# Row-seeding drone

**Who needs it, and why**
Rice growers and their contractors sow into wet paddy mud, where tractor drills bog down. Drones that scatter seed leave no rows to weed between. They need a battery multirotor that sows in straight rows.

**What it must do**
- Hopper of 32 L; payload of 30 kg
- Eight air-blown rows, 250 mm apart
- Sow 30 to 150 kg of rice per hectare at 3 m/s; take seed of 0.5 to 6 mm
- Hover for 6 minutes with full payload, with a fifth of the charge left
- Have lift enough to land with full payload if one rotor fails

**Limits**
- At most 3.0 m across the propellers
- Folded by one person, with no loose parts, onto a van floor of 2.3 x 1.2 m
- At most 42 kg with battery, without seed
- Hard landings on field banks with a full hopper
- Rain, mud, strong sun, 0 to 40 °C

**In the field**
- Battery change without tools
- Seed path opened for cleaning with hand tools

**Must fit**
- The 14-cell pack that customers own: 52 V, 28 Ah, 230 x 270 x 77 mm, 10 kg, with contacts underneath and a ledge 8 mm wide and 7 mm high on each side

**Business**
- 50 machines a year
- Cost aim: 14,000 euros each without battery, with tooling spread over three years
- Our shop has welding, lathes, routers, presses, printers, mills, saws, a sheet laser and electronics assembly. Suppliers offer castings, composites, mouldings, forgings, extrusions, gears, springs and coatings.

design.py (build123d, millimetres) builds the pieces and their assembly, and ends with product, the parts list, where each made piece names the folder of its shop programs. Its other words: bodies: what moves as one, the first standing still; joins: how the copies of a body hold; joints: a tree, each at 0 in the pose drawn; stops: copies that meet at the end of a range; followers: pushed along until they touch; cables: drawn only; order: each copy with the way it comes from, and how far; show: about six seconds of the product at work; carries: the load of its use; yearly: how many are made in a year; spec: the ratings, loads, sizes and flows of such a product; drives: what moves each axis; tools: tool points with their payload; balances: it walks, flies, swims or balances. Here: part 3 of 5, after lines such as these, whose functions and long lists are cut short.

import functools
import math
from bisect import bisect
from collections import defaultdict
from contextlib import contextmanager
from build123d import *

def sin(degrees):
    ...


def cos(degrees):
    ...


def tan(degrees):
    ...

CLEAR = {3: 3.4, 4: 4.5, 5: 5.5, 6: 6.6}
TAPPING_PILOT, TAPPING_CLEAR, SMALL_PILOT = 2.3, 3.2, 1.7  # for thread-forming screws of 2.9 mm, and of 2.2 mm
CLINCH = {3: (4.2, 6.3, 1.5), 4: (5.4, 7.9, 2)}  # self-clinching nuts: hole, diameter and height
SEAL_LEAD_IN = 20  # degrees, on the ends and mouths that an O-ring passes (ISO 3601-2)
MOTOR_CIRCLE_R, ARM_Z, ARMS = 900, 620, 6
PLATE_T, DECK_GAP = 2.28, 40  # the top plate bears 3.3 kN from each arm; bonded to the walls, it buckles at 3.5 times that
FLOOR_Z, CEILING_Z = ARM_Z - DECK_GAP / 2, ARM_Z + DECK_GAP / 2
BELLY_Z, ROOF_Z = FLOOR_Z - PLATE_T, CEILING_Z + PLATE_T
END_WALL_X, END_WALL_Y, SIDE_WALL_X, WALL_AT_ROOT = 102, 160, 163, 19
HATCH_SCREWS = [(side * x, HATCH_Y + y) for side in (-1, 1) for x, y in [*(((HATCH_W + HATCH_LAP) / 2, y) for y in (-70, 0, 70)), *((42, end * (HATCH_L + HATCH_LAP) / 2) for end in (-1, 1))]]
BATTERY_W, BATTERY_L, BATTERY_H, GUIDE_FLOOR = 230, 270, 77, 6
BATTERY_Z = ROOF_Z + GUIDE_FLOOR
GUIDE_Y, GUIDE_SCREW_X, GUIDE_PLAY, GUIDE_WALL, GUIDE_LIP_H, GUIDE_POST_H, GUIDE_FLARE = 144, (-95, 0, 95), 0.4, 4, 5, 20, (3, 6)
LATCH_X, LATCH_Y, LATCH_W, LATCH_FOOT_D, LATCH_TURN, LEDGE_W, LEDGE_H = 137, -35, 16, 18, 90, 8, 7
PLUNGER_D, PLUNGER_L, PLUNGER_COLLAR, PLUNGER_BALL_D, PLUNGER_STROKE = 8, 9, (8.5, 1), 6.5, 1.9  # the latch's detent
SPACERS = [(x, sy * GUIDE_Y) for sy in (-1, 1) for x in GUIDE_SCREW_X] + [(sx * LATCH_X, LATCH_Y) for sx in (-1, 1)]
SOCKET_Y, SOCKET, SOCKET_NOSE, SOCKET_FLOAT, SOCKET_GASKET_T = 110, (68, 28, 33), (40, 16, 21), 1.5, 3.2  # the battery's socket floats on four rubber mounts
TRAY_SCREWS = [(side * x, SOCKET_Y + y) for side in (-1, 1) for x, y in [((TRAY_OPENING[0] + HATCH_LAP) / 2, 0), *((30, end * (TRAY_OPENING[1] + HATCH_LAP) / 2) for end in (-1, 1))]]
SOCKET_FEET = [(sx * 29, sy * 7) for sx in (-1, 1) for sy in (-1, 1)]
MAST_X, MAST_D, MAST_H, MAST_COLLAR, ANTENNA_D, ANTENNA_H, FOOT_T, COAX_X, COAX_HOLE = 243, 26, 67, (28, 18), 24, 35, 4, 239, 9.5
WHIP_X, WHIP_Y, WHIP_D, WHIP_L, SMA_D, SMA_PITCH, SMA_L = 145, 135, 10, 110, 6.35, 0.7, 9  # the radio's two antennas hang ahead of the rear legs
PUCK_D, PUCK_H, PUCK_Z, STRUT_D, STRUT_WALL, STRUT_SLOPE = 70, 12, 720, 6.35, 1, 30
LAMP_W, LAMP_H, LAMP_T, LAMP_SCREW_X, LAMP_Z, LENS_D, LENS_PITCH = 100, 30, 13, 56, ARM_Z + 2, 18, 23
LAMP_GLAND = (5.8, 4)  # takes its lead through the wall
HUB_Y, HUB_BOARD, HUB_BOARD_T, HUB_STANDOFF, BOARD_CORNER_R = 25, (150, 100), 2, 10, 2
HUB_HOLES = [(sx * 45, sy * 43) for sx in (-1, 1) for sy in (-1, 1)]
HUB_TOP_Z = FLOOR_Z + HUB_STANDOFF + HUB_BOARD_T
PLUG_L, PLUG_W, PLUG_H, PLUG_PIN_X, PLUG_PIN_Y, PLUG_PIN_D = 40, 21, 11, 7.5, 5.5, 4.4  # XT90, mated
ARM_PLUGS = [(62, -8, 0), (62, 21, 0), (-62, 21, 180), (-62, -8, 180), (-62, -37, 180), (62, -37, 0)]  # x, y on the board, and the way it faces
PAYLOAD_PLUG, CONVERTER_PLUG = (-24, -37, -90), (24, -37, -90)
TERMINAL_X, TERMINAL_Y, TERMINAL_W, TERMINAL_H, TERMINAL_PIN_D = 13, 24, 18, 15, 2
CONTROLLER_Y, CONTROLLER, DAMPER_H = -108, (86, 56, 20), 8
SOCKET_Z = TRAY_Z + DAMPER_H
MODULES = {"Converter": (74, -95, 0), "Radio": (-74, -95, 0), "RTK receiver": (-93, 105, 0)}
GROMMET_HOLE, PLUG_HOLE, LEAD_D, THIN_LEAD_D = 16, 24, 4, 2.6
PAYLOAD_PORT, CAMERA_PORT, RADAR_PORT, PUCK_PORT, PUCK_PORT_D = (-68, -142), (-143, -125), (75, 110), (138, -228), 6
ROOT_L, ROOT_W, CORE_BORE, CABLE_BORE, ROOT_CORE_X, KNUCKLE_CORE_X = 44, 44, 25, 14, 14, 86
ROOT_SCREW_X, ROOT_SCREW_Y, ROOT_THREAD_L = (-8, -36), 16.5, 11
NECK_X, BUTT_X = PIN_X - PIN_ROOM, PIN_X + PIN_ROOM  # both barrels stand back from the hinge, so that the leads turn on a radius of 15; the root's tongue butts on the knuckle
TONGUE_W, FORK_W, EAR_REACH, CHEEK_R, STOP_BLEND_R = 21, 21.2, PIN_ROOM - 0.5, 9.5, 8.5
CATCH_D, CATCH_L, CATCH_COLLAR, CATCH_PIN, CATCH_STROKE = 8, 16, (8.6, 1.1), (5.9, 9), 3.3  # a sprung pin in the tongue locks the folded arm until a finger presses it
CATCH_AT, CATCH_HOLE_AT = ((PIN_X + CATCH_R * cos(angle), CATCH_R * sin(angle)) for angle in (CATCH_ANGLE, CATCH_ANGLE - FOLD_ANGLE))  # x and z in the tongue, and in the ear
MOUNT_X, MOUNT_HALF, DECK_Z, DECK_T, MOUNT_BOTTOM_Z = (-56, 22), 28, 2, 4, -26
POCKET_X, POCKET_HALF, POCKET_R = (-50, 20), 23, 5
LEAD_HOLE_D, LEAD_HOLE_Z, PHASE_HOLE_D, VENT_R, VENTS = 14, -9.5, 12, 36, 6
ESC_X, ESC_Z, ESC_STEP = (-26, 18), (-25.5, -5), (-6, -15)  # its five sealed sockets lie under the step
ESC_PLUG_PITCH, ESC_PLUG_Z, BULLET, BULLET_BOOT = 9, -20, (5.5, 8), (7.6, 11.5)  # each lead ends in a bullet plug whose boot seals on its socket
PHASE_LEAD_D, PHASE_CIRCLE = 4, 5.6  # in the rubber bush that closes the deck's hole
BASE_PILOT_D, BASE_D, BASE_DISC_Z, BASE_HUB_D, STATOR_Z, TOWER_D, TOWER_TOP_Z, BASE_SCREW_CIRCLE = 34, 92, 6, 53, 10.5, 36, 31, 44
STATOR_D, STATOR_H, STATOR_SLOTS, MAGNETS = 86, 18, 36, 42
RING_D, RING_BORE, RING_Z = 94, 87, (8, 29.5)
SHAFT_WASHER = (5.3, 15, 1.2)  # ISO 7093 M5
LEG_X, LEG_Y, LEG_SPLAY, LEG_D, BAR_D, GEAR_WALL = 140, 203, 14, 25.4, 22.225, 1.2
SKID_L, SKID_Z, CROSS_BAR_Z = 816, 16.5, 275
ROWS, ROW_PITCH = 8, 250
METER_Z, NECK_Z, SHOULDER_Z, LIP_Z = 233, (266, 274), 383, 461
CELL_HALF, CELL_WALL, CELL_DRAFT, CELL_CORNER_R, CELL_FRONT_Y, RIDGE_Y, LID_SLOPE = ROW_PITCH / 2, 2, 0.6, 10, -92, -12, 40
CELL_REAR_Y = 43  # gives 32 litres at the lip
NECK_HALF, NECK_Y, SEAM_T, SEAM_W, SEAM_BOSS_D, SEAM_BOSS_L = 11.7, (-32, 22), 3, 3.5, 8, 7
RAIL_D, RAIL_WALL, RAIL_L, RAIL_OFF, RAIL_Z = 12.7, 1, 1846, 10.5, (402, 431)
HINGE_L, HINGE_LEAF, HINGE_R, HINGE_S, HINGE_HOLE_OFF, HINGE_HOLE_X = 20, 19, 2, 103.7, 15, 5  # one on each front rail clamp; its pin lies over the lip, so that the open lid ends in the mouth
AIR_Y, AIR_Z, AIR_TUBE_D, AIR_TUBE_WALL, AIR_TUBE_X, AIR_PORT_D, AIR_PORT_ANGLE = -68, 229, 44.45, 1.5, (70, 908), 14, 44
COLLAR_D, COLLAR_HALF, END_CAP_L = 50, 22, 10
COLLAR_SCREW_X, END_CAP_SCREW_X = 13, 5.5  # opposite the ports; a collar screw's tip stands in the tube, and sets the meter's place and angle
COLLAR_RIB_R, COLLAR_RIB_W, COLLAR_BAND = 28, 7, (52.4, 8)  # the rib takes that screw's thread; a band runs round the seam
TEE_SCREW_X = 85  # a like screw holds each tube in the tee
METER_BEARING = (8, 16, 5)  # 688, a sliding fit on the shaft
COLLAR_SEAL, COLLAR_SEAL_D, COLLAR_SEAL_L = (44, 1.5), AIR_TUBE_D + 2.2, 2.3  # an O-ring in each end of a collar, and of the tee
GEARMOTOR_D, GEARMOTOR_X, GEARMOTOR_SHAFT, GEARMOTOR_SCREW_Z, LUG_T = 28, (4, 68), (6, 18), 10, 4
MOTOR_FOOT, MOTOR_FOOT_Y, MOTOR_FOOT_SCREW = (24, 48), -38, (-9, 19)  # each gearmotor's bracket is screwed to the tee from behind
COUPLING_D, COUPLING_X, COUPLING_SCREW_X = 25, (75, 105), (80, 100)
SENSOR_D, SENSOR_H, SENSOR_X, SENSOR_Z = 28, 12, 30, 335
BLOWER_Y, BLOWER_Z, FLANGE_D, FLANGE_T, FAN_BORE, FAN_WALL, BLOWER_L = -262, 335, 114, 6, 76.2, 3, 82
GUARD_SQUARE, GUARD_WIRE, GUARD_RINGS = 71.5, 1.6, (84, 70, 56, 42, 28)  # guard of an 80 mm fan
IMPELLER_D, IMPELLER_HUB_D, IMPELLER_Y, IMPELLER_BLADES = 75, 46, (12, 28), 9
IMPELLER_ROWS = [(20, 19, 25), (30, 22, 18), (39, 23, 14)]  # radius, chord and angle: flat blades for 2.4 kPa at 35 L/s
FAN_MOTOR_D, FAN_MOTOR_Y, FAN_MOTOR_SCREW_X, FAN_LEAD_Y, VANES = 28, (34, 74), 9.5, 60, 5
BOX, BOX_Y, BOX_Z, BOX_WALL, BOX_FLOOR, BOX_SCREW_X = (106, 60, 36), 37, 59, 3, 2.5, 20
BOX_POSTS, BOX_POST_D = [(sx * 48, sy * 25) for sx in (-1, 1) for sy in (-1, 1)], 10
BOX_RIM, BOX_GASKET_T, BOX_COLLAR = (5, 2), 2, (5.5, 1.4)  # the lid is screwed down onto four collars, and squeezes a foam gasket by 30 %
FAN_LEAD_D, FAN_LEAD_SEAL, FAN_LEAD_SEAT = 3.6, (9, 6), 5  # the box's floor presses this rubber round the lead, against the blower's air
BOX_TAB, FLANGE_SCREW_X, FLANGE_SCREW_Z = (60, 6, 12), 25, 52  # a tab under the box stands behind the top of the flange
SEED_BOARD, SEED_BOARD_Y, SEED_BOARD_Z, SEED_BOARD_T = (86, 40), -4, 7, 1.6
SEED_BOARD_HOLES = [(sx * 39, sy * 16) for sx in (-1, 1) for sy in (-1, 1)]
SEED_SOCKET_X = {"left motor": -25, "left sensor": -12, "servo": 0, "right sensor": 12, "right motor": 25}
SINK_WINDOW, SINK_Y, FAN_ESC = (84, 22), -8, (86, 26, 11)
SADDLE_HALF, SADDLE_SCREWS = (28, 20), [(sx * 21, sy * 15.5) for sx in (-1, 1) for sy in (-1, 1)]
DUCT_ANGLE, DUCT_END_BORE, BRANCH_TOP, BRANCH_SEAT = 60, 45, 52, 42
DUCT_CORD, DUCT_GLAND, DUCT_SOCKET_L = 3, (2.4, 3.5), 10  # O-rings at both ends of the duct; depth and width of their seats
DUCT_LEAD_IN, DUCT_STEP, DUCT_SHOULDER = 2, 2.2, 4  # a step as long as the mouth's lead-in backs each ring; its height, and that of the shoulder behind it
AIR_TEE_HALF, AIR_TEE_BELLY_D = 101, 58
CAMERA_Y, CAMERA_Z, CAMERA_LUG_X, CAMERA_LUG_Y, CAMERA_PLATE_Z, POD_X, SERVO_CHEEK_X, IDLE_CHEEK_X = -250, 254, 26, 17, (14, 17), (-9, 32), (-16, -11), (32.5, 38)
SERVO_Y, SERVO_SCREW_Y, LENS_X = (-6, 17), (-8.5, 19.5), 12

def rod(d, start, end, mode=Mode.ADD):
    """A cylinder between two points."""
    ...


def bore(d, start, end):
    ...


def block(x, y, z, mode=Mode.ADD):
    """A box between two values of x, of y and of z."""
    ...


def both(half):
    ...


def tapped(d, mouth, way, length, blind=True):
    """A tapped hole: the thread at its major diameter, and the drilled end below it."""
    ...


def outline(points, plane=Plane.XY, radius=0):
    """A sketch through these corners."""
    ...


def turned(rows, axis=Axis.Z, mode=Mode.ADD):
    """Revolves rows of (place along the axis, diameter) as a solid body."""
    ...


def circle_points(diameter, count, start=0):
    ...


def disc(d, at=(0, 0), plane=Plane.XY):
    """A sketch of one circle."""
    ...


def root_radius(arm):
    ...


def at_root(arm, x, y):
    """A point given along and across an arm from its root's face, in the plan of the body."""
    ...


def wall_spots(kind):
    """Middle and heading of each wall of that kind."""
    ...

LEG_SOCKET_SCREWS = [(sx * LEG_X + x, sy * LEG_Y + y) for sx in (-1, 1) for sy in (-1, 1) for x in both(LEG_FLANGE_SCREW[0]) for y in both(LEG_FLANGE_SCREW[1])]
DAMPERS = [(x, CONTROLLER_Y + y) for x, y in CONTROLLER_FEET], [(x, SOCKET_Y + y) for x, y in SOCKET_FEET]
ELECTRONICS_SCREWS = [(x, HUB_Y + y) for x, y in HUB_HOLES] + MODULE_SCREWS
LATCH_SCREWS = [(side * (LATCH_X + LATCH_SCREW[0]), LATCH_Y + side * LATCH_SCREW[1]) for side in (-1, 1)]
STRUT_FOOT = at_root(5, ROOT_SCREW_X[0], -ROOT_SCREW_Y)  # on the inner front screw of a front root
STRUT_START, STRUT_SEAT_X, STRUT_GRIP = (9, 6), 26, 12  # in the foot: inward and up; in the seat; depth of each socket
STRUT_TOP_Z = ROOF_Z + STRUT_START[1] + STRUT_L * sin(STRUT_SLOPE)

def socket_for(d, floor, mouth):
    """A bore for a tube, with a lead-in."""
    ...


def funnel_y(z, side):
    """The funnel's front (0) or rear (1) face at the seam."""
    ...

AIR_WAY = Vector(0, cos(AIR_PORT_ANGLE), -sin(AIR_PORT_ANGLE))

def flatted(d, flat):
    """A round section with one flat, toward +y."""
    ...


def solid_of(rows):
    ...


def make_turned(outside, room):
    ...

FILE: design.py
def make_end_cap():
    """Pushed in and held by one screw, so that the outer meter can be opened."""
    plug = AIR_TUBE_D - 2 * AIR_TUBE_WALL - 0.5
    with BuildPart() as cap:
        add(make_turned([(-14, plug - 2), (-13, plug), (0, plug), (0, COLLAR_D), (END_CAP_L - 3, COLLAR_D), (END_CAP_L, COLLAR_D - 6)], [(-14, plug - 7), (END_CAP_L - 3, plug - 7)]))
        bore(TAPPING_PILOT, (0, 0, -END_CAP_SCREW_X), (-COLLAR_D, 0, -END_CAP_SCREW_X))
    return cap.part


# ================================================================ blower
BRANCH_WAY = Vector(0, -cos(DUCT_ANGLE), sin(DUCT_ANGLE))
SADDLE_AT = Vector(0, -LEG_Y - BLOWER_Y, CROSS_BAR_Z - BLOWER_Z)
FAN_D, BRANCH_SPIGOT_D = FAN_BORE + 2 * FAN_WALL, DUCT_END_BORE + 4


def tee_screw(side):
    """Where the screw of that tube bears on the tee."""
    return Vector(side * TEE_SCREW_X, 0, 0) - AIR_WAY * COLLAR_RIB_R


def make_air_tee():
    """Origin on the air tube's axis. Two seats behind it take the gearmotors' brackets."""
    half, seat = AIR_TEE_HALF, AIR_TUBE_X[0]
    pad_y, pad_z, pad_end = MOTOR_FOOT_Y - AIR_Y, METER_Z - AIR_Z, GEARMOTOR_X[1] + LUG_T
    pad = lambda side, rim: ((side * (pad_end - MOTOR_FOOT[0] - rim), side * (pad_end + rim)), [pad_z + z for z in both(MOTOR_FOOT[1] / 2 + rim)])
    with BuildPart() as tee:
        turned([(-half, COLLAR_D), (-seat, COLLAR_D), (-40, AIR_TEE_BELLY_D), (40, AIR_TEE_BELLY_D), (seat, COLLAR_D), (half, COLLAR_D)], Axis.X)
        rod(BRANCH_SPIGOT_D + 2 * DUCT_SHOULDER, (0, 0, 0), BRANCH_WAY * BRANCH_SEAT)
        rod(BRANCH_SPIGOT_D + 2 * DUCT_STEP, (0, 0, 0), BRANCH_WAY * (BRANCH_SEAT + DUCT_LEAD_IN))
        rod(BRANCH_SPIGOT_D, (0, 0, 0), BRANCH_WAY * BRANCH_TOP)
        for side in (-1, 1):
            (outer_x, outer_z), (x, z) = pad(side, 2), pad(side, 0.15)
            block(outer_x, (pad_y - 18, pad_y + 2), outer_z)
            block(x, (pad_y, pad_y + 2), z, Mode.SUBTRACT)
            rod(COLLAR_RIB_W, (side * TEE_SCREW_X, 0, 0), tee_screw(side))
        inside = AIR_TUBE_D - 2 * AIR_TUBE_WALL
        turned([(-seat, inside), (-40, AIR_TEE_BELLY_D - 6), (40, AIR_TEE_BELLY_D - 6), (seat, inside)], Axis.X, Mode.SUBTRACT)
        bore(DUCT_END_BORE, (0, 0, 0), BRANCH_WAY * BRANCH_TOP)
        for side in (-1, 1):
            socket_for(AIR_TUBE_D, (side * seat, 0, 0), (side * half, 0, 0))
            bore(COLLAR_SEAL_D, (side * (half - COLLAR_SEAL_L), 0, 0), (side * half, 0, 0))
            bore(TAPPING_PILOT, (side * TEE_SCREW_X, 0, 0), tee_screw(side))
            for z in both(MOTOR_FOOT_SCREW[1]):
                mouth = Vector(side * (GEARMOTOR_X[1] + MOTOR_FOOT_SCREW[0]), pad_y, pad_z + z)
                bore(TAPPING_PILOT, mouth, mouth - Vector(0, 10, 0))
    return tee.part

def make_motor_bracket():
    """Origin on the gearmotor's face. With the meter shaft slid out of the coupling, bracket, motor and coupling come off aft as one."""
    heel, sole = LUG_T - MOTOR_FOOT[0], MOTOR_FOOT_Y + LUG_T
    with BuildPart() as bracket:
        rod(GEARMOTOR_D + 2, (0, 0, 0), (LUG_T, 0, 0))
        block((0, LUG_T), (MOTOR_FOOT_Y, 0), both(GEARMOTOR_D / 2 + 1))
        block((heel, LUG_T), (MOTOR_FOOT_Y, sole), both(MOTOR_FOOT[1] / 2))
        extrude(outline([(heel, sole), (0, sole), (0, -GEARMOTOR_D / 2 - 2)]), 1.5, both=True)  # gusset
        bore(10.2, (0, 0, 0), (LUG_T, 0, 0))
        for side in (-1, 1):
            bore(CLEAR[3], (0, 0, side * GEARMOTOR_SCREW_Z), (LUG_T, 0, side * GEARMOTOR_SCREW_Z))
            bore(TAPPING_CLEAR, *[(MOTOR_FOOT_SCREW[0], y, side * MOTOR_FOOT_SCREW[1]) for y in (MOTOR_FOOT_Y, sole)])
    return bracket.part


def make_blower_duct():
    """Origin on the blower's axis at its rear face: it bends down and narrows to the tee's branch."""
    seat = Vector(0, AIR_Y - BLOWER_Y - BLOWER_L, AIR_Z - BLOWER_Z) + BRANCH_WAY * BRANCH_SEAT
    radius = (seat.Y * sin(DUCT_ANGLE) + seat.Z * cos(DUCT_ANGLE)) / (1 - cos(DUCT_ANGLE))

    def centre(turn):
        return Vector(0, radius * sin(turn), -radius * (1 - cos(turn)))

    def sections(grow, before, beyond):
        rows = [(centre(0) - Vector(0, before, 0), 0, FAN_BORE)]
        rows += [(centre(DUCT_ANGLE * t), DUCT_ANGLE * t, FAN_BORE + (DUCT_END_BORE - FAN_BORE) * t * t * (3 - 2 * t)) for t in (k / 6 for k in range(1, 7))]
        rows += [(seat + BRANCH_WAY * beyond, DUCT_ANGLE, DUCT_END_BORE)]
        return [disc(d + grow, plane=Plane(at, x_dir=(1, 0, 0), z_dir=(0, cos(turn), -sin(turn)))).face() for at, turn, d in rows]

    socket = BRANCH_TOP - BRANCH_SEAT + 0.5
    with BuildPart() as duct:
        loft(sections(5, 1, socket + 1))
        rod(BRANCH_SPIGOT_D + 9, seat + BRANCH_WAY * (socket + 3), seat)
        turned([(-DUCT_SOCKET_L, FAN_D + 8.8), (2.5, FAN_D + 8.8)], Axis.Y)
        loft(sections(0, 2, socket - 1), mode=Mode.SUBTRACT)
        for d, mouth, way, depth in ((BRANCH_SPIGOT_D, seat, BRANCH_WAY, socket), (FAN_D, Vector(0, -DUCT_SOCKET_L, 0), Vector(0, 1, 0), DUCT_SOCKET_L)):
            bore(d + 0.4, mouth, mouth + way * depth)
            gland = d / 2 + DUCT_GLAND[0]
            bore(2 * gland, mouth, mouth + way * (DUCT_LEAD_IN + DUCT_GLAND[1]))
            add(Solid.make_cone(gland + DUCT_LEAD_IN * tan(SEAL_LEAD_IN), gland, DUCT_LEAD_IN, Plane(mouth, z_dir=way)), mode=Mode.SUBTRACT)
    return duct.part


def make_blower_housing():
    """Origin on its axis at the front of the flange."""
    lug_y, lug_z = CAMERA_Y + CAMERA_LUG_Y - BLOWER_Y, CAMERA_Z + CAMERA_PLATE_Z[1] - BLOWER_Z
    wall_y, tab_y, duct_y = FAN_MOTOR_Y[0] - 3, BOX_Y - BOX[1] / 2, BLOWER_L - DUCT_SOCKET_L
    with BuildPart() as housing:
        turned([(0, FLANGE_D - 4), (2, FLANGE_D), (FLANGE_T, FLANGE_D), (FLANGE_T + 8, FAN_D), (BLOWER_L - 1, FAN_D), (BLOWER_L, FAN_D - 2)], Axis.Y)
        rod(FAN_D + 2 * DUCT_SHOULDER, (0, duct_y - 3, 0), (0, duct_y, 0))  # shoulder for the duct
        rod(FAN_D + 2 * DUCT_STEP, (0, duct_y, 0), (0, duct_y + DUCT_LEAD_IN, 0))
        with BuildSketch(Plane.XY.offset(BOX_Z)):  # neck under the box
            with Locations((0, BOX_Y)):
                RectangleRounded(60, 58, 6)
        extrude(amount=-32)
        extrude(outline([(-39, 40), (39, 40), (BOX_TAB[0] / 2, BOX_Z - 1), (-BOX_TAB[0] / 2, BOX_Z - 1)], Plane.XZ, 3), tab_y, dir=(0, 1, 0))  # top of the flange
        block(both(BOX_TAB[0] / 2 + 0.3), (tab_y, tab_y + BOX_TAB[1] + 0.3), (BOX_Z - BOX_TAB[2] - 0.3, BOX_Z), Mode.SUBTRACT)
        block(both(SADDLE_HALF[0]), (SADDLE_AT.Y - SADDLE_HALF[1], SADDLE_AT.Y + 12), (SADDLE_AT.Z + 0.5, -28))
        block(both(SADDLE_HALF[0]), (SADDLE_AT.Y, SADDLE_AT.Y + SADDLE_HALF[1]), (SADDLE_AT.Z + 0.5, SADDLE_AT.Z + 14))
        for x in both(CAMERA_LUG_X):
            rod(13, (x, lug_y, lug_z), (x, lug_y, -30))
        turned([(0, FAN_BORE + 8), (1.2, FAN_BORE + 3), (5, FAN_BORE), (BLOWER_L, FAN_BORE)], Axis.Y, Mode.SUBTRACT)
        with BuildSketch(Plane.XZ.offset(-wall_y)):  # vanes; the top one is hollow for the motor's leads
            with PolarLocations(FAN_BORE / 2 - 11, VANES, 90):
                Rectangle(25, 2)
        extrude(amount=-33)
        rod(9, (0, FAN_LEAD_Y, 12), (0, FAN_LEAD_Y, FAN_BORE / 2 + 2))
        rod(FAN_MOTOR_D + 5, (0, wall_y, 0), (0, FAN_MOTOR_Y[0] + 5, 0))  # a short cup, so that the air cools the motor's case
        bore(FAN_MOTOR_D + 0.4, (0, FAN_MOTOR_Y[0], 0), (0, BLOWER_L, 0))
        bore(10, (0, wall_y, 0), (0, FAN_MOTOR_Y[0], 0))
        bore(6, (0, FAN_LEAD_Y, 0), (0, FAN_LEAD_Y, BOX_Z))
        bore(FAN_LEAD_SEAL[0] + 0.2, (0, FAN_LEAD_Y, BOX_Z - FAN_LEAD_SEAT), (0, FAN_LEAD_Y, BOX_Z))
        block(both(2.5), (FAN_LEAD_Y, BLOWER_L), (0, FAN_BORE / 2 - 6), Mode.SUBTRACT)  # the lead slides in from behind with the motor
        with BuildSketch(Plane.YZ):  # the saddle opens the way that the blower lifts off the tee
            with Locations(tuple(SADDLE_AT - BRANCH_WAY * 5)[1:]):
                SlotCenterToCenter(10, BAR_D, rotation=-DUCT_ANGLE)
        extrude(amount=40, both=True, mode=Mode.SUBTRACT)
        for x in both(FAN_MOTOR_SCREW_X):
            bore(CLEAR[3], (x, wall_y, 0), (x, FAN_MOTOR_Y[0], 0))
        for x in both(GUARD_SQUARE / 2):
            for z in both(GUARD_SQUARE / 2):
                bore(TAPPING_PILOT, (x, 0, z), (x, 16, z))
        for x, y in SADDLE_SCREWS:
            bore(TAPPING_PILOT, SADDLE_AT + Vector(x, y, 0), SADDLE_AT + Vector(x, y, 12))
        for side in (-1, 1):
            bore(TAPPING_CLEAR, (side * FLANGE_SCREW_X, 0, FLANGE_SCREW_Z), (side * FLANGE_SCREW_X, tab_y, FLANGE_SCREW_Z))
            bore(TAPPING_PILOT, (side * BOX_SCREW_X, BOX_Y, BOX_Z), (side * BOX_SCREW_X, BOX_Y, BOX_Z - 10))
            bore(TAPPING_PILOT, (side * CAMERA_LUG_X, lug_y, lug_z), (side * CAMERA_LUG_X, lug_y, lug_z + 10))
    return housing.part


SADDLE_CAP_T = 10


def make_saddle_cap():
    with BuildPart() as cap:
        block(both(SADDLE_HALF[0]), both(SADDLE_HALF[1]), (-SADDLE_CAP_T, -0.5))
        rod(BAR_D + 7, (-SADDLE_HALF[0], 0, 0), (SADDLE_HALF[0], 0, 0))
        block(both(40), both(40), (-0.5, 20), Mode.SUBTRACT)
        bore(BAR_D, (-40, 0, 0), (40, 0, 0))
        with Locations(*SADDLE_SCREWS):
            Hole(TAPPING_CLEAR / 2)
    return cap.part


FAN_SHAFT_D, FAN_SHAFT_FLAT, FAN_ADAPTER_D = 5, 2, 10
FAN_ADAPTER_L, FAN_ADAPTER_HEX, IMPELLER_BOSS_D = 15, (12, 4), 18  # the adapter's hexagon drives the impeller, and a washer under the nut holds it on against its thrust


def make_impeller():
    """Its axis is z and its inlet side is up. It turns anticlockwise seen from there. It sits on the hexagon of a metal adapter, and is bonded to it so that the two keep their balance."""
    depth = IMPELLER_Y[1] - IMPELLER_Y[0]
    with BuildPart() as vane:
        for r, chord, pitch in IMPELLER_ROWS:
            with BuildSketch(Plane.YZ.offset(r)):
                with Locations((0, depth / 2)):
                    SlotOverall(chord, 1.5, rotation=pitch)
        loft()
        rod(IMPELLER_D, (0, 0, 0), (0, 0, depth), Mode.INTERSECT)
    with BuildPart() as impeller:
        turned([(0, IMPELLER_HUB_D), (depth - 2.5, IMPELLER_HUB_D), (depth, IMPELLER_HUB_D - 6)])
        with PolarLocations(0, IMPELLER_BLADES):
            add(vane.part)
        with BuildSketch():
            Circle(IMPELLER_HUB_D / 2 - 2.5)
            Circle(IMPELLER_BOSS_D / 2, mode=Mode.SUBTRACT)
        extrude(amount=depth - 4, mode=Mode.SUBTRACT)
        Hole((FAN_ADAPTER_D + 0.2) / 2)
        with BuildSketch():
            RegularPolygon((FAN_ADAPTER_HEX[0] + 0.2) / 2, 6, major_radius=False)
        extrude(amount=FAN_ADAPTER_HEX[1], mode=Mode.SUBTRACT)
        bore(SHAFT_WASHER[1] + 0.4, (0, 0, FAN_ADAPTER_L), (0, 0, depth))
    return impeller.part


BOX_CABLE_Z, PAYLOAD_ENTRY, ENTRY_HOLE, ENTRY_SLOT = SEED_BOARD_Z + SEED_BOARD_T + 3, (-34, 23.5), 14, (50, 9)  # the slot passes the plugs
SEED_LEAD_D = {"motor": LEAD_D, "sensor": 3, "servo": THIN_LEAD_D}


def box_room(wall):
    """The plan inside a wall of that width and the four posts."""
    with BuildSketch() as room:
        Rectangle(BOX[0] - 2 * wall, BOX[1] - 2 * wall)
        with Locations(*BOX_POSTS):
            Circle(BOX_POST_D / 2, mode=Mode.SUBTRACT)
    return room.sketch


def make_control_box():
    """Holds the seeding board; the leads pass its rear wall."""
    rim = BOX[2] - BOX_COLLAR[1]
    with BuildPart() as box:
        with BuildSketch():
            RectangleRounded(*BOX[:2], 5)
        extrude(amount=rim)
        for wall, top in ((BOX_WALL, rim - BOX_RIM[1]), (BOX_RIM[0], rim)):
            extrude(box_room(wall).moved(Pos(0, 0, BOX_FLOOR)), top - BOX_FLOOR, mode=Mode.SUBTRACT)
        block(both(BOX_TAB[0] / 2), (-BOX[1] / 2, BOX_TAB[1] - BOX[1] / 2), (-BOX_TAB[2], 0))
        for x in both(FLANGE_SCREW_X):
            bore(TAPPING_PILOT, (x, -BOX[1] / 2, FLANGE_SCREW_Z - BOX_Z), (x, 0, FLANGE_SCREW_Z - BOX_Z))
        for x, y in BOX_POSTS:
            rod(BOX_COLLAR[0], (x, y, rim), (x, y, BOX[2]))
            bore(TAPPING_PILOT, (x, y, BOX[2] - 10), (x, y, BOX[2]))
        for x, y in SEED_BOARD_HOLES:
            rod(6.5, (x, y + SEED_BOARD_Y, 0), (x, y + SEED_BOARD_Y, SEED_BOARD_Z))
            bore(SMALL_PILOT, (x, y + SEED_BOARD_Y, 1.2), (x, y + SEED_BOARD_Y, SEED_BOARD_Z))
        for x in both(BOX_SCREW_X):
            bore(TAPPING_CLEAR, (x, 0, 0), (x, 0, BOX_FLOOR))
        bore(6, (0, FAN_LEAD_Y - BOX_Y, 0), (0, FAN_LEAD_Y - BOX_Y, BOX_FLOOR))
        with BuildSketch(Plane.XZ.offset(-BOX[1] / 2)):
            with Locations((0, BOX_CABLE_Z)):
                SlotCenterToCenter(*ENTRY_SLOT)
        extrude(amount=BOX_WALL, mode=Mode.SUBTRACT)
        bore(ENTRY_HOLE, (PAYLOAD_ENTRY[0], BOX[1] / 2 - BOX_WALL, PAYLOAD_ENTRY[1]), (PAYLOAD_ENTRY[0], BOX[1], PAYLOAD_ENTRY[1]))
    return box.part


def make_box_gasket():
    with BuildPart() as gasket:
        with BuildSketch():
            RectangleRounded(*BOX[:2], 5)
        extrude(amount=BOX_GASKET_T)
        extrude(box_room(BOX_RIM[0]), BOX_GASKET_T, mode=Mode.SUBTRACT)
        with Locations(*BOX_POSTS):
            Hole(BOX_COLLAR[0] / 2 + 0.1)
    return gasket.part


def make_box_lid():
    with BuildPart() as lid:
        with BuildSketch():
            RectangleRounded(*BOX[:2], 5)
        extrude(amount=BOX_FLOOR)
        chamfer(lid.edges().group_by(Axis.Z)[-1], 1)
        with BuildSketch():
            with Locations((0, SINK_Y)):
                Rectangle(*SINK_WINDOW)  # the fan controller's heat sink stands in it
        extrude(amount=BOX_FLOOR, mode=Mode.SUBTRACT)
        with Locations(*BOX_POSTS):
            Hole(TAPPING_CLEAR / 2)
    return lid.part


def make_camera_bracket():
    """Origin on the tilt axis: a roof, an apron before the servo and two cheeks."""
    half = IDLE_CHEEK_X[1]
    with BuildPart() as bracket:
        block(both(half), (-15, 23), CAMERA_PLATE_Z)
        block((-half, SERVO_CHEEK_X[1]), (-15, -13), (-10, CAMERA_PLATE_Z[0]))
        block(SERVO_CHEEK_X, (-15, 23), (-10, CAMERA_PLATE_Z[0]))
        extrude(outline([(-15, -10), (10, -10), (23, CAMERA_PLATE_Z[0]), (-15, CAMERA_PLATE_Z[0])], Plane.YZ.offset(IDLE_CHEEK_X[0])), half - IDLE_CHEEK_X[0])
        block(SERVO_CHEEK_X, (SERVO_Y[0] - 0.2, SERVO_Y[1] + 0.2), both(6.2), Mode.SUBTRACT)
        for y in SERVO_SCREW_Y:
            bore(SMALL_PILOT, (SERVO_CHEEK_X[0], y, 0), (SERVO_CHEEK_X[1], y, 0))
        bore(3.1, (IDLE_CHEEK_X[0], 0, 0), (half, 0, 0))
        block((LENS_X - 5, LENS_X + 5), (-2, 23), CAMERA_PLATE_Z, Mode.SUBTRACT)  # the camera's lead swings up into it
        for x in both(CAMERA_LUG_X):
            bore(TAPPING_CLEAR, (x, CAMERA_LUG_Y, CAMERA_PLATE_Z[0]), (x, CAMERA_LUG_Y, CAMERA_PLATE_Z[1]))
    return bracket.part


def make_camera_pod():
    with BuildPart() as pod:
        with BuildSketch(Plane.YZ.offset(POD_X[0])):
            RectangleRounded(22, 23, 6.5)
        extrude(amount=POD_X[1] - POD_X[0])
        block((LENS_X - 9.6, LENS_X + 9.6), (-7, 12), both(9.6), Mode.SUBTRACT)  # 19 x 19 micro camera
        bore(12.4, (LENS_X, 0, 0), (LENS_X, -12, 0))
        extrude(Plane.YZ.offset(POD_X[0]) * flatted(4.9, 1.85), 4, mode=Mode.SUBTRACT)
        bore(3.3, (POD_X[1] - 6, 0, 0), (POD_X[1], 0, 0))
    return pod.part


# ================================================================ bought parts
BUTTON_HEAD = {3: (5.7, 1.65), 4: (7.6, 2.2), 5: (9.5, 2.75), 6: (10.5, 3.3)}
NUT = {3: (5.5, 2.4, 4), 5: (8, 4.7, 6.2)}  # across flats, height of the hexagon, height in all


def key_socket(across, top, depth):
    with BuildSketch(Plane.XY.offset(top)) as hexagon:
        RegularPolygon(across / 2, 6, major_radius=False)
    extrude(hexagon.sketch, -depth, mode=Mode.SUBTRACT)


def button_screw(d, length):
    head, high = BUTTON_HEAD[d]
    with BuildPart() as screw:
        turned([(-length, 0.76 * d), (0.12 * d - length, d), (0, d), (0, head), (0.15 * high, head), (0.6 * high, 0.82 * head), (high, 0.48 * head)])
        key_socket({3: 2, 4: 2.5, 5: 3, 6: 4}[d], high, 0.6 * high)
    return screw.part


def cap_screw(d, length):
    with BuildPart() as screw:
        turned([(-length, 0.76 * d), (0.12 * d - length, d), (0, d), (0, 1.75 * d), (0.9 * d, 1.75 * d), (d, 1.57 * d)])
        key_socket(0.75 * d, d, 0.55 * d)
    return screw.part


def set_screw(d, length):
    with BuildPart() as screw:
        turned([(-length, 0.76 * d), (0.12 * d - length, d), (0, d)])
        key_socket(d / 2, 0, 0.48 * d)
    return screw.part


def tapping_screw(d, length):
    with BuildPart() as screw:
        turned([(-length, 0.2 * d), (0.8 * d - length, d), (0, d), (0, 1.9 * d), (0.48 * d, 1.9 * d), (0.83 * d, 1.24 * d)])
        for x, y in ((0.45 * d, 0.1 * d), (0.1 * d, 0.45 * d)):
            block(both(x), both(y), (0.4 * d, d), Mode.SUBTRACT)
    return screw.part


def lock_nut(d):
    across, hexagon, high = NUT[d]
    with BuildPart() as nut:
        with BuildSketch():
            RegularPolygon(across / 2, 6, major_radius=False)
        extrude(amount=hexagon)
        turned([(hexagon, 0.94 * across), (high, 0.8 * across)])
        Hole(d / 2)
    return nut.part


def washer(inner, outer, thick):
    with BuildPart() as ring:
        extrude(disc(outer), thick)
        if inner:
            Hole(inner / 2)
    return ring.part


def dowel(d, length):
    with BuildPart() as pin:
        turned([(0, 0.8 * d), (0.1 * d, d), (length - 0.1 * d, d), (length, 0.8 * d)])
    return pin.part


def bearing_ring(size, outer):
    inside, outside, wide = size
    split = inside + 0.32 * (outside - inside)
    return washer(split + 0.6, outside, wide) if outer else washer(inside, split, wide)


def o_ring(inside, cord):
    with BuildPart() as ring:
        Torus((inside + cord) / 2, cord / 2)
    return ring.part


def spacer(d, across, length):
    with BuildPart() as post:
        with BuildSketch():
            RegularPolygon(across / 2, 6, major_radius=False)
        extrude(amount=length)
        Hole(d / 2)
    return post.part


def lead_seal(rows, leads):
    """A round rubber piece with a tight bore for each lead, given as (diameter, x, y)."""
    with BuildPart() as seal:
        turned(rows)
        for d, x, y in leads:
            bore(d, (x, y, rows[0][0]), (x, y, rows[-1][0]))
    return seal.part


def grommet(hole, leads, wall=PLATE_T):
    lip = hole + 2
    return lead_seal([(-1.5, lip - 2), (0, lip), (0, hole), (wall, hole), (wall, lip), (wall + 1.5, lip - 2)], leads)


def lead_bush(d, length, flange, leads):
    """Its shank goes up from z = 0, and its flange lies below."""
    return lead_seal([(-flange, d + 3), (0, d + 3), (0, d), (length - 1, d), (length, d - 1)], leads)


def cable_entry():
    """An oblong split grommet that grips five leads; its groove starts at z = 0."""
    with BuildPart() as entry:
        for z, height, lip in ((-1, 1, 2), (0, BOX_WALL, 0), (BOX_WALL, 1, 2)):
            with BuildSketch(Plane.XY.offset(z)):
                SlotCenterToCenter(ENTRY_SLOT[0], ENTRY_SLOT[1] + lip)
            extrude(amount=height)
        for name, x in SEED_SOCKET_X.items():
            bore(SEED_LEAD_D[name.split()[-1]], (x, 0, -1), (x, 0, BOX_WALL + 1))
    return entry.part


def rail_plug():
    """Its head stands on z = 0; the shank is squeezed into the rail."""
    shank = RAIL_D - 2 * RAIL_WALL + 0.5
    return solid_of([(-8, shank - 1.5), (-6, shank), (0, shank), (0, RAIL_D), (1.2, RAIL_D), (2, RAIL_D - 2)])


def clinch_nut(d):
    """Its body stands on z = 0, its shank goes down into the sheet."""
    shank, body, high = CLINCH[d]
    return make_turned([(-0.9, shank), (0, shank), (0, body), (high, body)], [(-0.9, d), (high, d)])


def rubber_pad(d, height):
    return solid_of([(-height, d - height / 2), (0, d)])


def plunger_case(d, length, collar, inside):
    """Its collar stands on z = 0, where the ball or pin comes out toward -z."""
    return make_turned([(0, collar[0]), (collar[1], collar[0]), (collar[1], d), (length, d)], [(0, inside + 0.05), (length - 1, inside + 0.05)])


def plunger_ball():
    with BuildPart() as ball:
        Sphere(PLUNGER_BALL_D / 2)
    return ball.part


def cable_bush():
    """Its flange stands on z = 0."""
    return make_turned([(MOUNT_X[0] - POCKET_X[0], LEAD_HOLE_D), (0, LEAD_HOLE_D), (0, LEAD_HOLE_D + 1), (1, LEAD_HOLE_D + 1)], [(MOUNT_X[0] - POCKET_X[0], LEAD_HOLE_D - 2), (1, LEAD_HOLE_D - 2)])


def damper():
    """A rubber bobbin with an M3 stud above and an M3 thread below."""
    return make_turned([(0, 8), (DAMPER_H, 8), (DAMPER_H, 3), (DAMPER_H + 5, 3)], [(0, 3), (6, 3)])


def cased_unit(size, screws=(), fins=0, top=False):
    """A boxed electronic unit standing on z = 0, with M3 threads in its bottom or top."""
    with BuildPart() as unit:
        with BuildSketch():
            RectangleRounded(*size[:2], 4)
        extrude(amount=size[2])
        for k in range(fins):
            x = (k - (fins - 1) / 2) * (size[0] - 12) / fins
            block((x - 1.5, x + 1.5), both(size[1] / 2 - 5), (size[2] - 3, size[2]), Mode.SUBTRACT)
        for x, y in screws:
            tapped(3, (x, y, size[2] * top), (0, 0, -1 if top else 1), 7, blind=False)
    return unit.part


def battery():
    with BuildPart() as pack:
        with BuildSketch():
            RectangleRounded(BATTERY_W, BATTERY_L, 9)
        extrude(amount=BATTERY_H)
        fillet(pack.edges().group_by(Axis.Z)[-1], 4)
        block(both(BATTERY_W / 2 + LEDGE_W), (LATCH_Y - 25, LATCH_Y + 25), (0, LEDGE_H))
        block(both(SOCKET_NOSE[0] / 2 + 0.1), (SOCKET_Y - SOCKET_NOSE[1] / 2 - 0.1, SOCKET_Y + SOCKET_NOSE[1] / 2 + 0.1), (0, SOCKET_Z + SOCKET[2] + SOCKET_NOSE[2] - BATTERY_Z), Mode.SUBTRACT)
        for x in both(39):  # sunk screws of its front panel
            for z in (22, 39):
                bore(5, (x, -BATTERY_L / 2, z), (x, 3 - BATTERY_L / 2, z))
    return pack.part


def battery_handle():
    with BuildPart() as handle:
        with BuildSketch(Plane.XZ):
            with BuildLine():
                ThreePointArc((-92, 6), (0, 27), (92, 6))
                Polyline((92, 6), (96, 0), (62, 0), (66, 7))
                ThreePointArc((66, 7), (0, 19), (-66, 7))
                Polyline((-66, 7), (-62, 0), (-96, 0), (-92, 6))
            make_face()
        extrude(amount=14, both=True)
    return handle.part


def battery_socket():
    with BuildPart() as socket:
        block(both(SOCKET[0] / 2), both(SOCKET[1] / 2), (0, SOCKET[2]))
        with BuildSketch(Plane.XY.offset(SOCKET[2])):
            RectangleRounded(*SOCKET_NOSE[:2], 3)
        extrude(amount=SOCKET_NOSE[2])
        chamfer(socket.edges().group_by(Axis.Z)[-1], SOCKET_FLOAT)
        for x, y in SOCKET_FEET:
            tapped(3, (x, y, 0), (0, 0, 1), 7, blind=False)
    return socket.part


def power_plug():
    """A mated, keyed pair that lies on the board and faces +x."""
    half = PLUG_W / 2
    with BuildPart() as plug:
        extrude(outline([(-half, 0), (half - 3, 0), (half, 3), (half, PLUG_H - 3), (half - 3, PLUG_H), (-half, PLUG_H)], Plane.YZ), PLUG_L)
        block((20, 20.5), both(half), (PLUG_H - 0.6, PLUG_H), Mode.SUBTRACT)
    return plug.part


def power_terminal():
    with BuildPart() as terminal:
        block(both(TERMINAL_W / 2), both(TERMINAL_W / 2), (0, TERMINAL_H))
        rod(10, (0, 0, TERMINAL_H), (0, 0, TERMINAL_H + 4))
        key_socket(5, TERMINAL_H + 4, 3)
    return terminal.part


def antenna():
    with BuildPart() as radome:
        turned([(-9.5, 16), (0, 16), (0, ANTENNA_D), (ANTENNA_H - 1.5, ANTENNA_D), (ANTENNA_H, ANTENNA_D - 3)])
    return radome.part


def link_antenna():
    """Hangs under z = 0; its bulkhead thread stands above."""
    return solid_of([(-WHIP_L, WHIP_D - 4), (2 - WHIP_L, WHIP_D - 2), (-30, WHIP_D), (-8, WHIP_D), (-8, WHIP_D + 2), (0, WHIP_D + 2), (0, SMA_D), (SMA_L, SMA_D)])


def compass_puck():
    with BuildPart() as puck:
        turned([(0, PUCK_D - 6), (2, PUCK_D), (6, PUCK_D), (PUCK_H - 2, PUCK_D - 10), (PUCK_H, PUCK_D - 30)])
    return puck.part


def lamp_body():
    """z = 0 lies on the wall."""
    with BuildPart() as lamp:
        with BuildSketch():
            RectangleRounded(LAMP_W, LAMP_H, 4)
        extrude(amount=LAMP_T)
        with BuildSketch():
            RectangleRounded(2 * LAMP_SCREW_X + 10, LAMP_H - 10, 4)
        extrude(amount=3)
        with GridLocations(2 * LAMP_SCREW_X, 1, 2, 1):
            Hole(CLEAR[3] / 2)
        with BuildSketch(Plane.XY.offset(LAMP_T)):
            with GridLocations(LENS_PITCH, 1, 4, 1):
                Circle(LENS_D / 2)
        extrude(amount=-3, mode=Mode.SUBTRACT)
        rod(LAMP_GLAND[0], (0, 0, 0), (0, 0, -LAMP_GLAND[1]))
    return lamp.part


def lamp_lens():
    return make_turned([(0, LENS_D), (3, LENS_D), (4, LENS_D - 3)], [(2, 5), (4, 6)])


def box_unit(x, y, z):
    with BuildPart() as unit:
        block(x, y, z)
    return unit.part


def motor_controller():
    with BuildPart() as unit:
        with BuildSketch(Plane.XY.offset(ESC_Z[0])):
            with Locations((sum(ESC_X) / 2, 0)):
                RectangleRounded(ESC_X[1] - ESC_X[0], 2 * POCKET_HALF - 0.2, 4)
        extrude(amount=ESC_Z[1] - ESC_Z[0])
        block((ESC_X[0], ESC_STEP[0]), both(POCKET_HALF), (ESC_Z[0], ESC_STEP[1]), Mode.SUBTRACT)
        for k in range(-2, 3):
            bore(BULLET[0], (ESC_STEP[0], k * ESC_PLUG_PITCH, ESC_PLUG_Z), (ESC_STEP[0] + BULLET[1] + 0.5, k * ESC_PLUG_PITCH, ESC_PLUG_Z))
    return unit.part


def bullet_plug():
    """Its pin stands on z = 0, and its boot lies below."""
    (pin, pin_l), (boot, boot_l) = BULLET, BULLET_BOOT
    return solid_of([(-boot_l, boot - 1.4), (4 - boot_l, boot), (0, boot), (0, pin), (pin_l - 0.5, pin), (pin_l, pin - 1)])


PHASE_LEADS = [(PHASE_LEAD_D, x, y) for x, y in circle_points(PHASE_CIRCLE, 3, 180)]


def stator():
    """Laminations with a coil on every tooth."""
    with BuildPart() as core:
        with BuildSketch(Plane.XY.offset(STATOR_Z)):
            Circle(STATOR_D / 2)
            Circle(TOWER_D / 2, mode=Mode.SUBTRACT)
            with PolarLocations(STATOR_D / 2 - 6, STATOR_SLOTS, 180 / STATOR_SLOTS):
                Rectangle(14, 1.2, mode=Mode.SUBTRACT)
        extrude(amount=STATOR_H)
        with BuildSketch(Plane.XY.offset(STATOR_Z - 2)):
            with PolarLocations(STATOR_D / 2 - 7, STATOR_SLOTS):
                Rectangle(10, 3.8)
        extrude(amount=STATOR_H + 4)
    return core.part


def magnet_ring():
    with BuildPart() as ring:
        with BuildSketch(Plane.XY.offset(RING_Z[0])):
            Circle(RING_D / 2)
            Circle(RING_BORE / 2, mode=Mode.SUBTRACT)
            with PolarLocations(RING_BORE / 2, MAGNETS):
                Rectangle(3.6, 1, mode=Mode.SUBTRACT)
        extrude(amount=RING_Z[1] - RING_Z[0])
    return ring.part


def hinge_leaf(moving):
    """One side of a butt hinge that lies open on z = 0, with its pin along x."""
    side, third = (1 if moving else -1), HINGE_L / 6
    with BuildPart() as leaf:
        block(both(HINGE_L / 2), (side * (HINGE_R + 1), side * HINGE_LEAF), (0, 1))
        for x in [both(third - 0.3)] if moving else [(-HINGE_L / 2, -third), (third, HINGE_L / 2)]:
            block(x, (0, side * HINGE_LEAF), (0, 1))
            rod(2 * HINGE_R, (x[0], 0, HINGE_R), (x[1], 0, HINGE_R))
        rod(2.1 if moving else 2, (-HINGE_L / 2, 0, HINGE_R), (HINGE_L / 2, 0, HINGE_R), Mode.SUBTRACT if moving else Mode.ADD)
        with Locations(*[(x, side * HINGE_HOLE_OFF) for x in both(HINGE_HOLE_X)]):
            Hole(CLEAR[3] / 2)
    return leaf.part


def motor_case(d, length, pilot, shaft_d, screw_x):
    """A round motor behind z = 0, with two M3 threads in its face."""
    with BuildPart() as case:
        turned([(-length, d - 2), (1 - length, d), (0, d), (0, pilot), (2, pilot)])
        bore(shaft_d + 0.06, (0, 0, -14), (0, 0, 2))
        for x in both(screw_x):
            tapped(3, (x, 0, 0), (0, 0, -1), 7, blind=False)
    return case.part


COUPLING_THREADS = [((0, COUPLING_D / 2, x - COUPLING_X[0]), (0, d / 2, x - COUPLING_X[0])) for x, d in zip(COUPLING_SCREW_X, (GEARMOTOR_SHAFT[0], METER_BEARING[0]))]


def beam_coupling():
    """Its cut middle takes up the offset between gearmotor and meters."""
    length = COUPLING_X[1] - COUPLING_X[0]
    with BuildPart() as coupling:
        turned([(0, COUPLING_D), *((length / 2 + z + off, COUPLING_D - deep) for z in (-4, 0, 4) for off, deep in ((-0.4, 0), (-0.4, 8), (0.4, 8), (0.4, 0))), (length, COUPLING_D)])
        turned([(0, GEARMOTOR_SHAFT[0] + 0.02), (length / 2, GEARMOTOR_SHAFT[0] + 0.02), (length / 2, METER_BEARING[0]), (length, METER_BEARING[0])], mode=Mode.SUBTRACT)
        for mouth, _ in COUPLING_THREADS:
            tapped(4, mouth, (0, -1, 0), COUPLING_D / 2, blind=False)
    return coupling.part


def gearmotor_output():
    d, length = GEARMOTOR_SHAFT
    with BuildPart() as shaft:
        rod(d, (0, 0, -13.95), (0, 0, 4))
        extrude(flatted(d, d / 2 - 0.5), length)
    return shaft.part


def fan_motor_output():
    collar, depth = FAN_MOTOR_Y[0] - IMPELLER_Y[1], IMPELLER_Y[1] - IMPELLER_Y[0]
    with BuildPart() as shaft:
        rod(8, (0, 0, -13.95), (0, 0, collar))
        extrude(flatted(FAN_SHAFT_D, FAN_SHAFT_FLAT), collar + depth + 7)
    return shaft.part


def fan_adapter():
    with BuildPart() as adapter:
        with BuildSketch():
            RegularPolygon(FAN_ADAPTER_HEX[0] / 2, 6, major_radius=False)
        extrude(amount=FAN_ADAPTER_HEX[1])
        extrude(disc(FAN_ADAPTER_D), FAN_ADAPTER_L)
        extrude(flatted(FAN_SHAFT_D + 0.01, FAN_SHAFT_FLAT + 0.01), FAN_ADAPTER_L, mode=Mode.SUBTRACT)
    return adapter.part


def fan_guard():
    with BuildPart() as guard:
        with BuildSketch():
            for d in GUARD_RINGS:
                Circle(d / 2)
                Circle(d / 2 - GUARD_WIRE, mode=Mode.SUBTRACT)
            Circle(9)
            for turn in (45, 135):
                Rectangle(GUARD_SQUARE / cos(45), GUARD_WIRE, rotation=turn)
            with GridLocations(GUARD_SQUARE, GUARD_SQUARE, 2, 2):
                Circle(3.6)
                Circle(1.8, mode=Mode.SUBTRACT)
        extrude(amount=GUARD_WIRE)
    return guard.part


def fan_controller():
    """Hangs under z = 0; its fins stand up through the lid."""
    with BuildPart() as unit:
        block(both(FAN_ESC[0] / 2), both(FAN_ESC[1] / 2), (-FAN_ESC[2], 0))
        for k in range(5):
            y = (k - 2) * (SINK_WINDOW[1] - 3) / 4
            block(both(SINK_WINDOW[0] / 2 - 0.5), (y - 1, y + 1), (0, BOX_FLOOR + 1))
    return unit.part


def servo_case():
    with BuildPart() as case:
        block((-36, SERVO_CHEEK_X[1]), SERVO_Y, both(6))
        block((SERVO_CHEEK_X[0] - 2, SERVO_CHEEK_X[0]), (SERVO_SCREW_Y[0] - 2.5, SERVO_SCREW_Y[1] + 2.5), both(6))
        for y in SERVO_SCREW_Y:
            bore(2.4, (-20, y, 0), (0, y, 0))
        bore(4.86, (SERVO_CHEEK_X[1] - 6, 0, 0), (0, 0, 0))
    return case.part


def servo_output():
    with BuildPart() as shaft:
        rod(4.8, (SERVO_CHEEK_X[1] - 5.95, 0, 0), (POD_X[0], 0, 0))
        extrude(Plane.YZ.offset(POD_X[0]) * flatted(4.8, 1.8), 4)
    return shaft.part


def camera():
    with BuildPart() as unit:
        block(both(9.5), (-7, 10), both(9.5))
        turned([(-14, 11), (-13, 12), (-7, 12)], Axis.Y)
    return unit.part


# ================================================================ assembly, in the order of the work
# Every machine screw without a lock nut is set with medium threadlocker
PLACES, BODIES, JOINS, ORDER, JOINTS, STOPS, FOLLOWERS, DRIVES, CABLES = defaultdict(list), defaultdict(list, frame=[]), [], [], [], [], [], [], []
BENCHES = [ORDER]
UP, DOWN, AFT, FORE, RIGHT, LEFT = (Vector(v) for v in ((0, 0, 1), (0, 0, -1), (0, 1, 0), (0, -1, 0), (1, 0, 0), (-1, 0, 0)))


def xyz(vector):
    return [round(v, 5) + 0 for v in Vector(vector)]


def facing(point, z_way, x_way=None):
    return Location(Plane(point, x_dir=x_way, z_dir=z_way))


def spot(place, *point):
    return (place * Pos(*point)).position


def heading(place, way):
    return spot(place, *way) - place.position


def copy_of(piece, place, body="frame"):
    PLACES[piece].append(place)
    BODIES[body].append(name := f"{piece}-{len(PLACES[piece])}")
    return name


def step(names, way=None, travel=60):
    BENCHES[-1].append({"put": list(names)} | ({"from": xyz(way), "travel": travel} if way is not None else {}))


def put(piece, place, way=None, travel=60, body="frame", **joins):
    """One copy in one step; glue=, press= and so on name what it is joined to."""
    name = copy_of(piece, place, body)
    step([name], way, travel)
    for kind, others in joins.items():
        JOINS.extend([name, other, kind] for other in ([others] if isinstance(others, str) else others))
    return name


def put_all(piece, places, way, travel=60, body="frame"):
    names = [copy_of(piece, place, body) for place in places]
    step(names, way, travel)
    return names


def screw_in(piece, frame, points, way, body="frame", travel=45):
    """Screws or nuts at points of that frame; they come from the given way."""
    return put_all(piece, [frame * facing(point, way) for point in points], heading(frame, way), travel, body)


def cross_bolt(frame, points, way, grip):
    """Pins a tube in its socket: the lock nut is only drawn up snug."""
    screw_in("Screw M5x40", frame, [Vector(point) + way * grip / 2 for point in points], way, travel=55)
    screw_in("Lock nut M5", frame, [Vector(point) - way * grip / 2 for point in points], -way, travel=25)


@contextmanager
def built_aside(name, way, travel):
    """The steps inside are done on a bench of their own, and the result is put in as one."""
    BENCHES.append(steps := [])
    yield
    BENCHES.pop()
    ORDER.append({"group": name, "steps": steps})
    step(["@" + name], way, travel)


def joint(name, kind, on, moves, at, axis, **more):
    JOINTS.append({"name": name, "type": kind, "on": on, "moves": moves, "at": xyz(at), "axis": xyz(axis), **more})


WORLD = Location()
BLADE_FOLD = (-93.5, 94.5)  # to where the shank meets the hub


def root_frame(arm):
    return Rot(0, 0, 360 / ARMS * arm) * Pos(root_radius(arm), 0, ARM_Z)


def motor_frame(arm):
    return Rot(0, 0, 360 / ARMS * arm) * Pos(MOTOR_CIRCLE_R, 0, ARM_Z)

def leg_frame(sx, sy):
    return Pos(sx * LEG_X, sy * LEG_Y, BELLY_Z) * Rot(0, 0, 90 - 90 * sx) * Rot(0, -LEG_SPLAY, 0)


HUB_FRAME, BLOWER, BOX_FRAME, CAMERA = Pos(0, HUB_Y, HUB_TOP_Z), Pos(0, BLOWER_Y, BLOWER_Z), Pos(0, BLOWER_Y + BOX_Y, BLOWER_Z + BOX_Z), Pos(0, CAMERA_Y, CAMERA_Z)
LAMP = facing((0, -END_WALL_Y - PLATE_T / 2, LAMP_Z), FORE, RIGHT)
CORNERS = [(-1, -1), (-1, 1), (1, -1), (1, 1)]


def plug_frame(x, y, turn):
    return HUB_FRAME * Pos(x, y, 0) * Rot(0, 0, turn)


def sensor_frame(side):
    run = Vector(0, CELL_REAR_Y - NECK_Y[1], SHOULDER_Z - NECK_Z[1])
    point = (side * (ROW_PITCH / 2 - SENSOR_X), funnel_y(SENSOR_Z, 1) - SENSOR_X * tan(CELL_DRAFT), SENSOR_Z)
    return facing(point, Vector(-side * tan(CELL_DRAFT), 1, -run.Y / run.Z))


def build_root(arm):
    frame, catch = root_frame(arm), f"catch {arm + 1}"
    out, across = heading(frame, RIGHT), heading(frame, AFT)
    tip = frame * facing((CATCH_AT[0], FORK_W / 2, CATCH_AT[1]), FORE)  # while the arm is spread, the knuckle's ear holds the catch in
    sunk = (FORK_W - TONGUE_W) / 2 + 0.1
    with built_aside(f"root {arm + 1}", UP, 60):
        root = put("Arm root", frame)
        put("Cable liner", frame * facing((NECK_X + 0.5, 0, 0), LEFT), -out, 90, glue=root)
        put("Harness bush", frame * facing((-ROOT_L, 0, 0), RIGHT, AFT), -out, 20, press=root)
        case, pin = copy_of("Catch case", tip * Pos(0, 0, sunk)), copy_of("Catch pin", tip, catch)
        step([case, pin], across, 30)
        JOINS.append([case, root, "glue"])
    joint(catch, "slide", "frame", catch, tip.position, across, range=[-sunk, CATCH_STROKE - sunk])
    FOLLOWERS.append({"joint": catch, "between": [pin, f"Arm knuckle-{arm + 1}"], "toward": 1})


def build_body():
    bottom = put("Bottom plate", Pos(0, 0, BELLY_Z))
    for piece, points in (("Clinch nut M4", LEG_SOCKET_SCREWS), ("Clinch nut M3", TRAY_SCREWS)):
        JOINS.extend([nut, bottom, "press"] for nut in put_all(piece, [Pos(x, y, FLOOR_Z) for x, y in points], UP, 10))
    put_all("Spacer M4x40", [Pos(x, y, FLOOR_Z) for x, y in SPACERS], UP)
    screw_in("Screw M4x10", Pos(0, 0, BELLY_Z), SPACERS, DOWN)
    for piece, port in (("Payload grommet", PAYLOAD_PORT), ("Lead grommet", CAMERA_PORT), ("Lead grommet", RADAR_PORT)):
        put(piece, Pos(*port, BELLY_Z), UP, 20, snap=bottom)
    put_all("Spacer M3x10", [Pos(x, HUB_Y + y, FLOOR_Z) for x, y in HUB_HOLES], UP)
    with built_aside("hub", UP, 60):
        board = put("Hub board", HUB_FRAME * Pos(0, 0, -HUB_BOARD_T))
        plugs = put_all("Power plug", [plug_frame(*p) for p in (*ARM_PLUGS, PAYLOAD_PLUG, CONVERTER_PLUG)], UP, 20)
        plugs += put_all("Power terminal", [HUB_FRAME * Pos(x, TERMINAL_Y, 0) for x in both(TERMINAL_X)], UP, 25)
        JOINS.extend([name, board, "solder"] for name in plugs)
    screw_in("Screw M3x6", HUB_FRAME, HUB_HOLES, UP)
    with built_aside("flight controller", UP, 60):
        put("Flight controller", Pos(0, CONTROLLER_Y, FLOOR_Z + DAMPER_H))
        put_all("Damper", [Pos(*foot, FLOOR_Z) for foot in DAMPERS[0]], DOWN, 20)
    put_all("Link antenna", [Pos(x, WHIP_Y, BELLY_Z) for x in both(WHIP_X)], DOWN, 20)
    screw_in("Antenna nut", Pos(0, WHIP_Y, FLOOR_Z), [(x, 0) for x in both(WHIP_X)], UP)
    for name, (x, y, turn) in MODULES.items():
        put(name, Pos(x, y, FLOOR_Z) * Rot(0, 0, turn), UP)
    screw_in("Screw M3x8", Pos(0, 0, BELLY_Z), ELECTRONICS_SCREWS, DOWN)
    screw_in("Screw M3x6", Pos(0, 0, BELLY_Z), DAMPERS[0], DOWN)
    for arm in range(ARMS):
        build_root(arm)
    root_screws = {(arm, x, y): at_root(arm, x, y) for arm in range(ARMS) for x in ROOT_SCREW_X for y in both(ROOT_SCREW_Y)}
    screw_in("Screw M5x12", Pos(0, 0, BELLY_Z), root_screws.values(), DOWN)
    upright = lambda x, y, turn: Pos(x, y, ARM_Z) * Rot(0, 0, turn) * Rot(90, 0, 0) * Pos(0, 0, -PLATE_T / 2)
    with built_aside("front wall", UP, 60):
        put("Front wall", upright(*wall_spots("end")[0]))
        lamp = put("Lamp", LAMP, FORE, 30)
        lenses = put_all("Lamp lens", [LAMP * Pos((k - 1.5) * LENS_PITCH, 0, LAMP_T - 3) for k in range(4)], FORE, 20)
        JOINS.extend([lens, lamp, "glue"] for lens in lenses)
        screw_in("Screw M3x12", LAMP, [(x, 0, 3) for x in both(LAMP_SCREW_X)], UP)
        screw_in("Lock nut M3", LAMP, [(x, 0, -PLATE_T) for x in both(LAMP_SCREW_X)], DOWN)
    walls = ["Front wall-1", put("Rear wall", upright(*wall_spots("end")[1]), UP)]
    for piece, kind in (("Side wall", "side"), ("Ear wall", "cheek"), ("Ear wall", "ear")):
        walls += put_all(piece, [upright(*place) for place in wall_spots(kind)], UP)
    with built_aside("top plate", UP, 60):
        top = put("Top plate", Pos(0, 0, CEILING_Z))
        for x, y in HATCH_SCREWS + LATCH_SCREWS:
            put("Clinch nut M3", facing((x, y, CEILING_Z), DOWN), DOWN, 10, press=top)
        put("Small grommet", Pos(*PUCK_PORT, CEILING_Z), UP, 20, snap=top)
        for side in (-1, 1):
            put("Latch switch", Pos(side * LATCH_X, LATCH_Y, CEILING_Z) * Rot(0, 0, 90 - 90 * side), DOWN, 10, glue=top)
        for x in both(COAX_X):
            put("Coax grommet", Pos(x, 0, CEILING_Z), UP, 20, snap=top)
    JOINS.extend([wall, plate, "glue"] for wall in walls for plate in (bottom, top))  # a bead of the same polyurethane seals tabs, corners and roots
    roof = Pos(0, 0, ROOF_Z)
    under_feet = [(arm, ROOT_SCREW_X[1], y) for arm in (0, 3) for y in both(ROOT_SCREW_Y)] + [(4, ROOT_SCREW_X[0], ROOT_SCREW_Y), (5, ROOT_SCREW_X[0], -ROOT_SCREW_Y)]
    screw_in("Screw M5x12", roof, [point for key, point in root_screws.items() if key not in under_feet], UP)
    sides = [Rot(0, 0, turn) for turn in (0, 180)]
    masts = put_all("Antenna mast", [side * Pos(MAST_X, 0, ROOF_Z) for side in sides], UP, 40)
    with built_aside("compass", UP, 60):
        frame = Pos(0, STRUT_FOOT[1], 0)
        seat = put("Puck seat", frame * Pos(0, 0, PUCK_Z))
        for side in sides:
            slope = Vector(cos(STRUT_SLOPE), 0, -sin(STRUT_SLOPE))
            strut = put("Strut", frame * side * facing((STRUT_SEAT_X, 0, STRUT_TOP_Z), slope), heading(side, slope), 30, glue=seat)
            put("Strut foot", frame * side * Pos(STRUT_FOOT[0], 0, ROOF_Z), heading(side, slope), 30, glue=strut)
        put("Compass", frame * Pos(0, 0, PUCK_Z), UP, 20, glue=seat)
    put_all("Foot sleeve", [roof * Pos(root_screws[key]) for key in under_feet], UP, 20)
    screw_in("Screw M5x16", roof * Pos(0, 0, FOOT_T), [root_screws[key] for key in under_feet], UP, travel=80)
    for side, mast in zip(sides, masts):
        put("RTK antenna", side * Pos(MAST_X, 0, ROOF_Z + MAST_H), UP, 30, glue=mast)
    put_all("Battery guide", [side * Pos(0, GUIDE_Y, ROOF_Z) for side in sides], UP, 30)
    screw_in("Screw M4x16", Pos(0, 0, BATTERY_Z), SPACERS[:-2], UP)
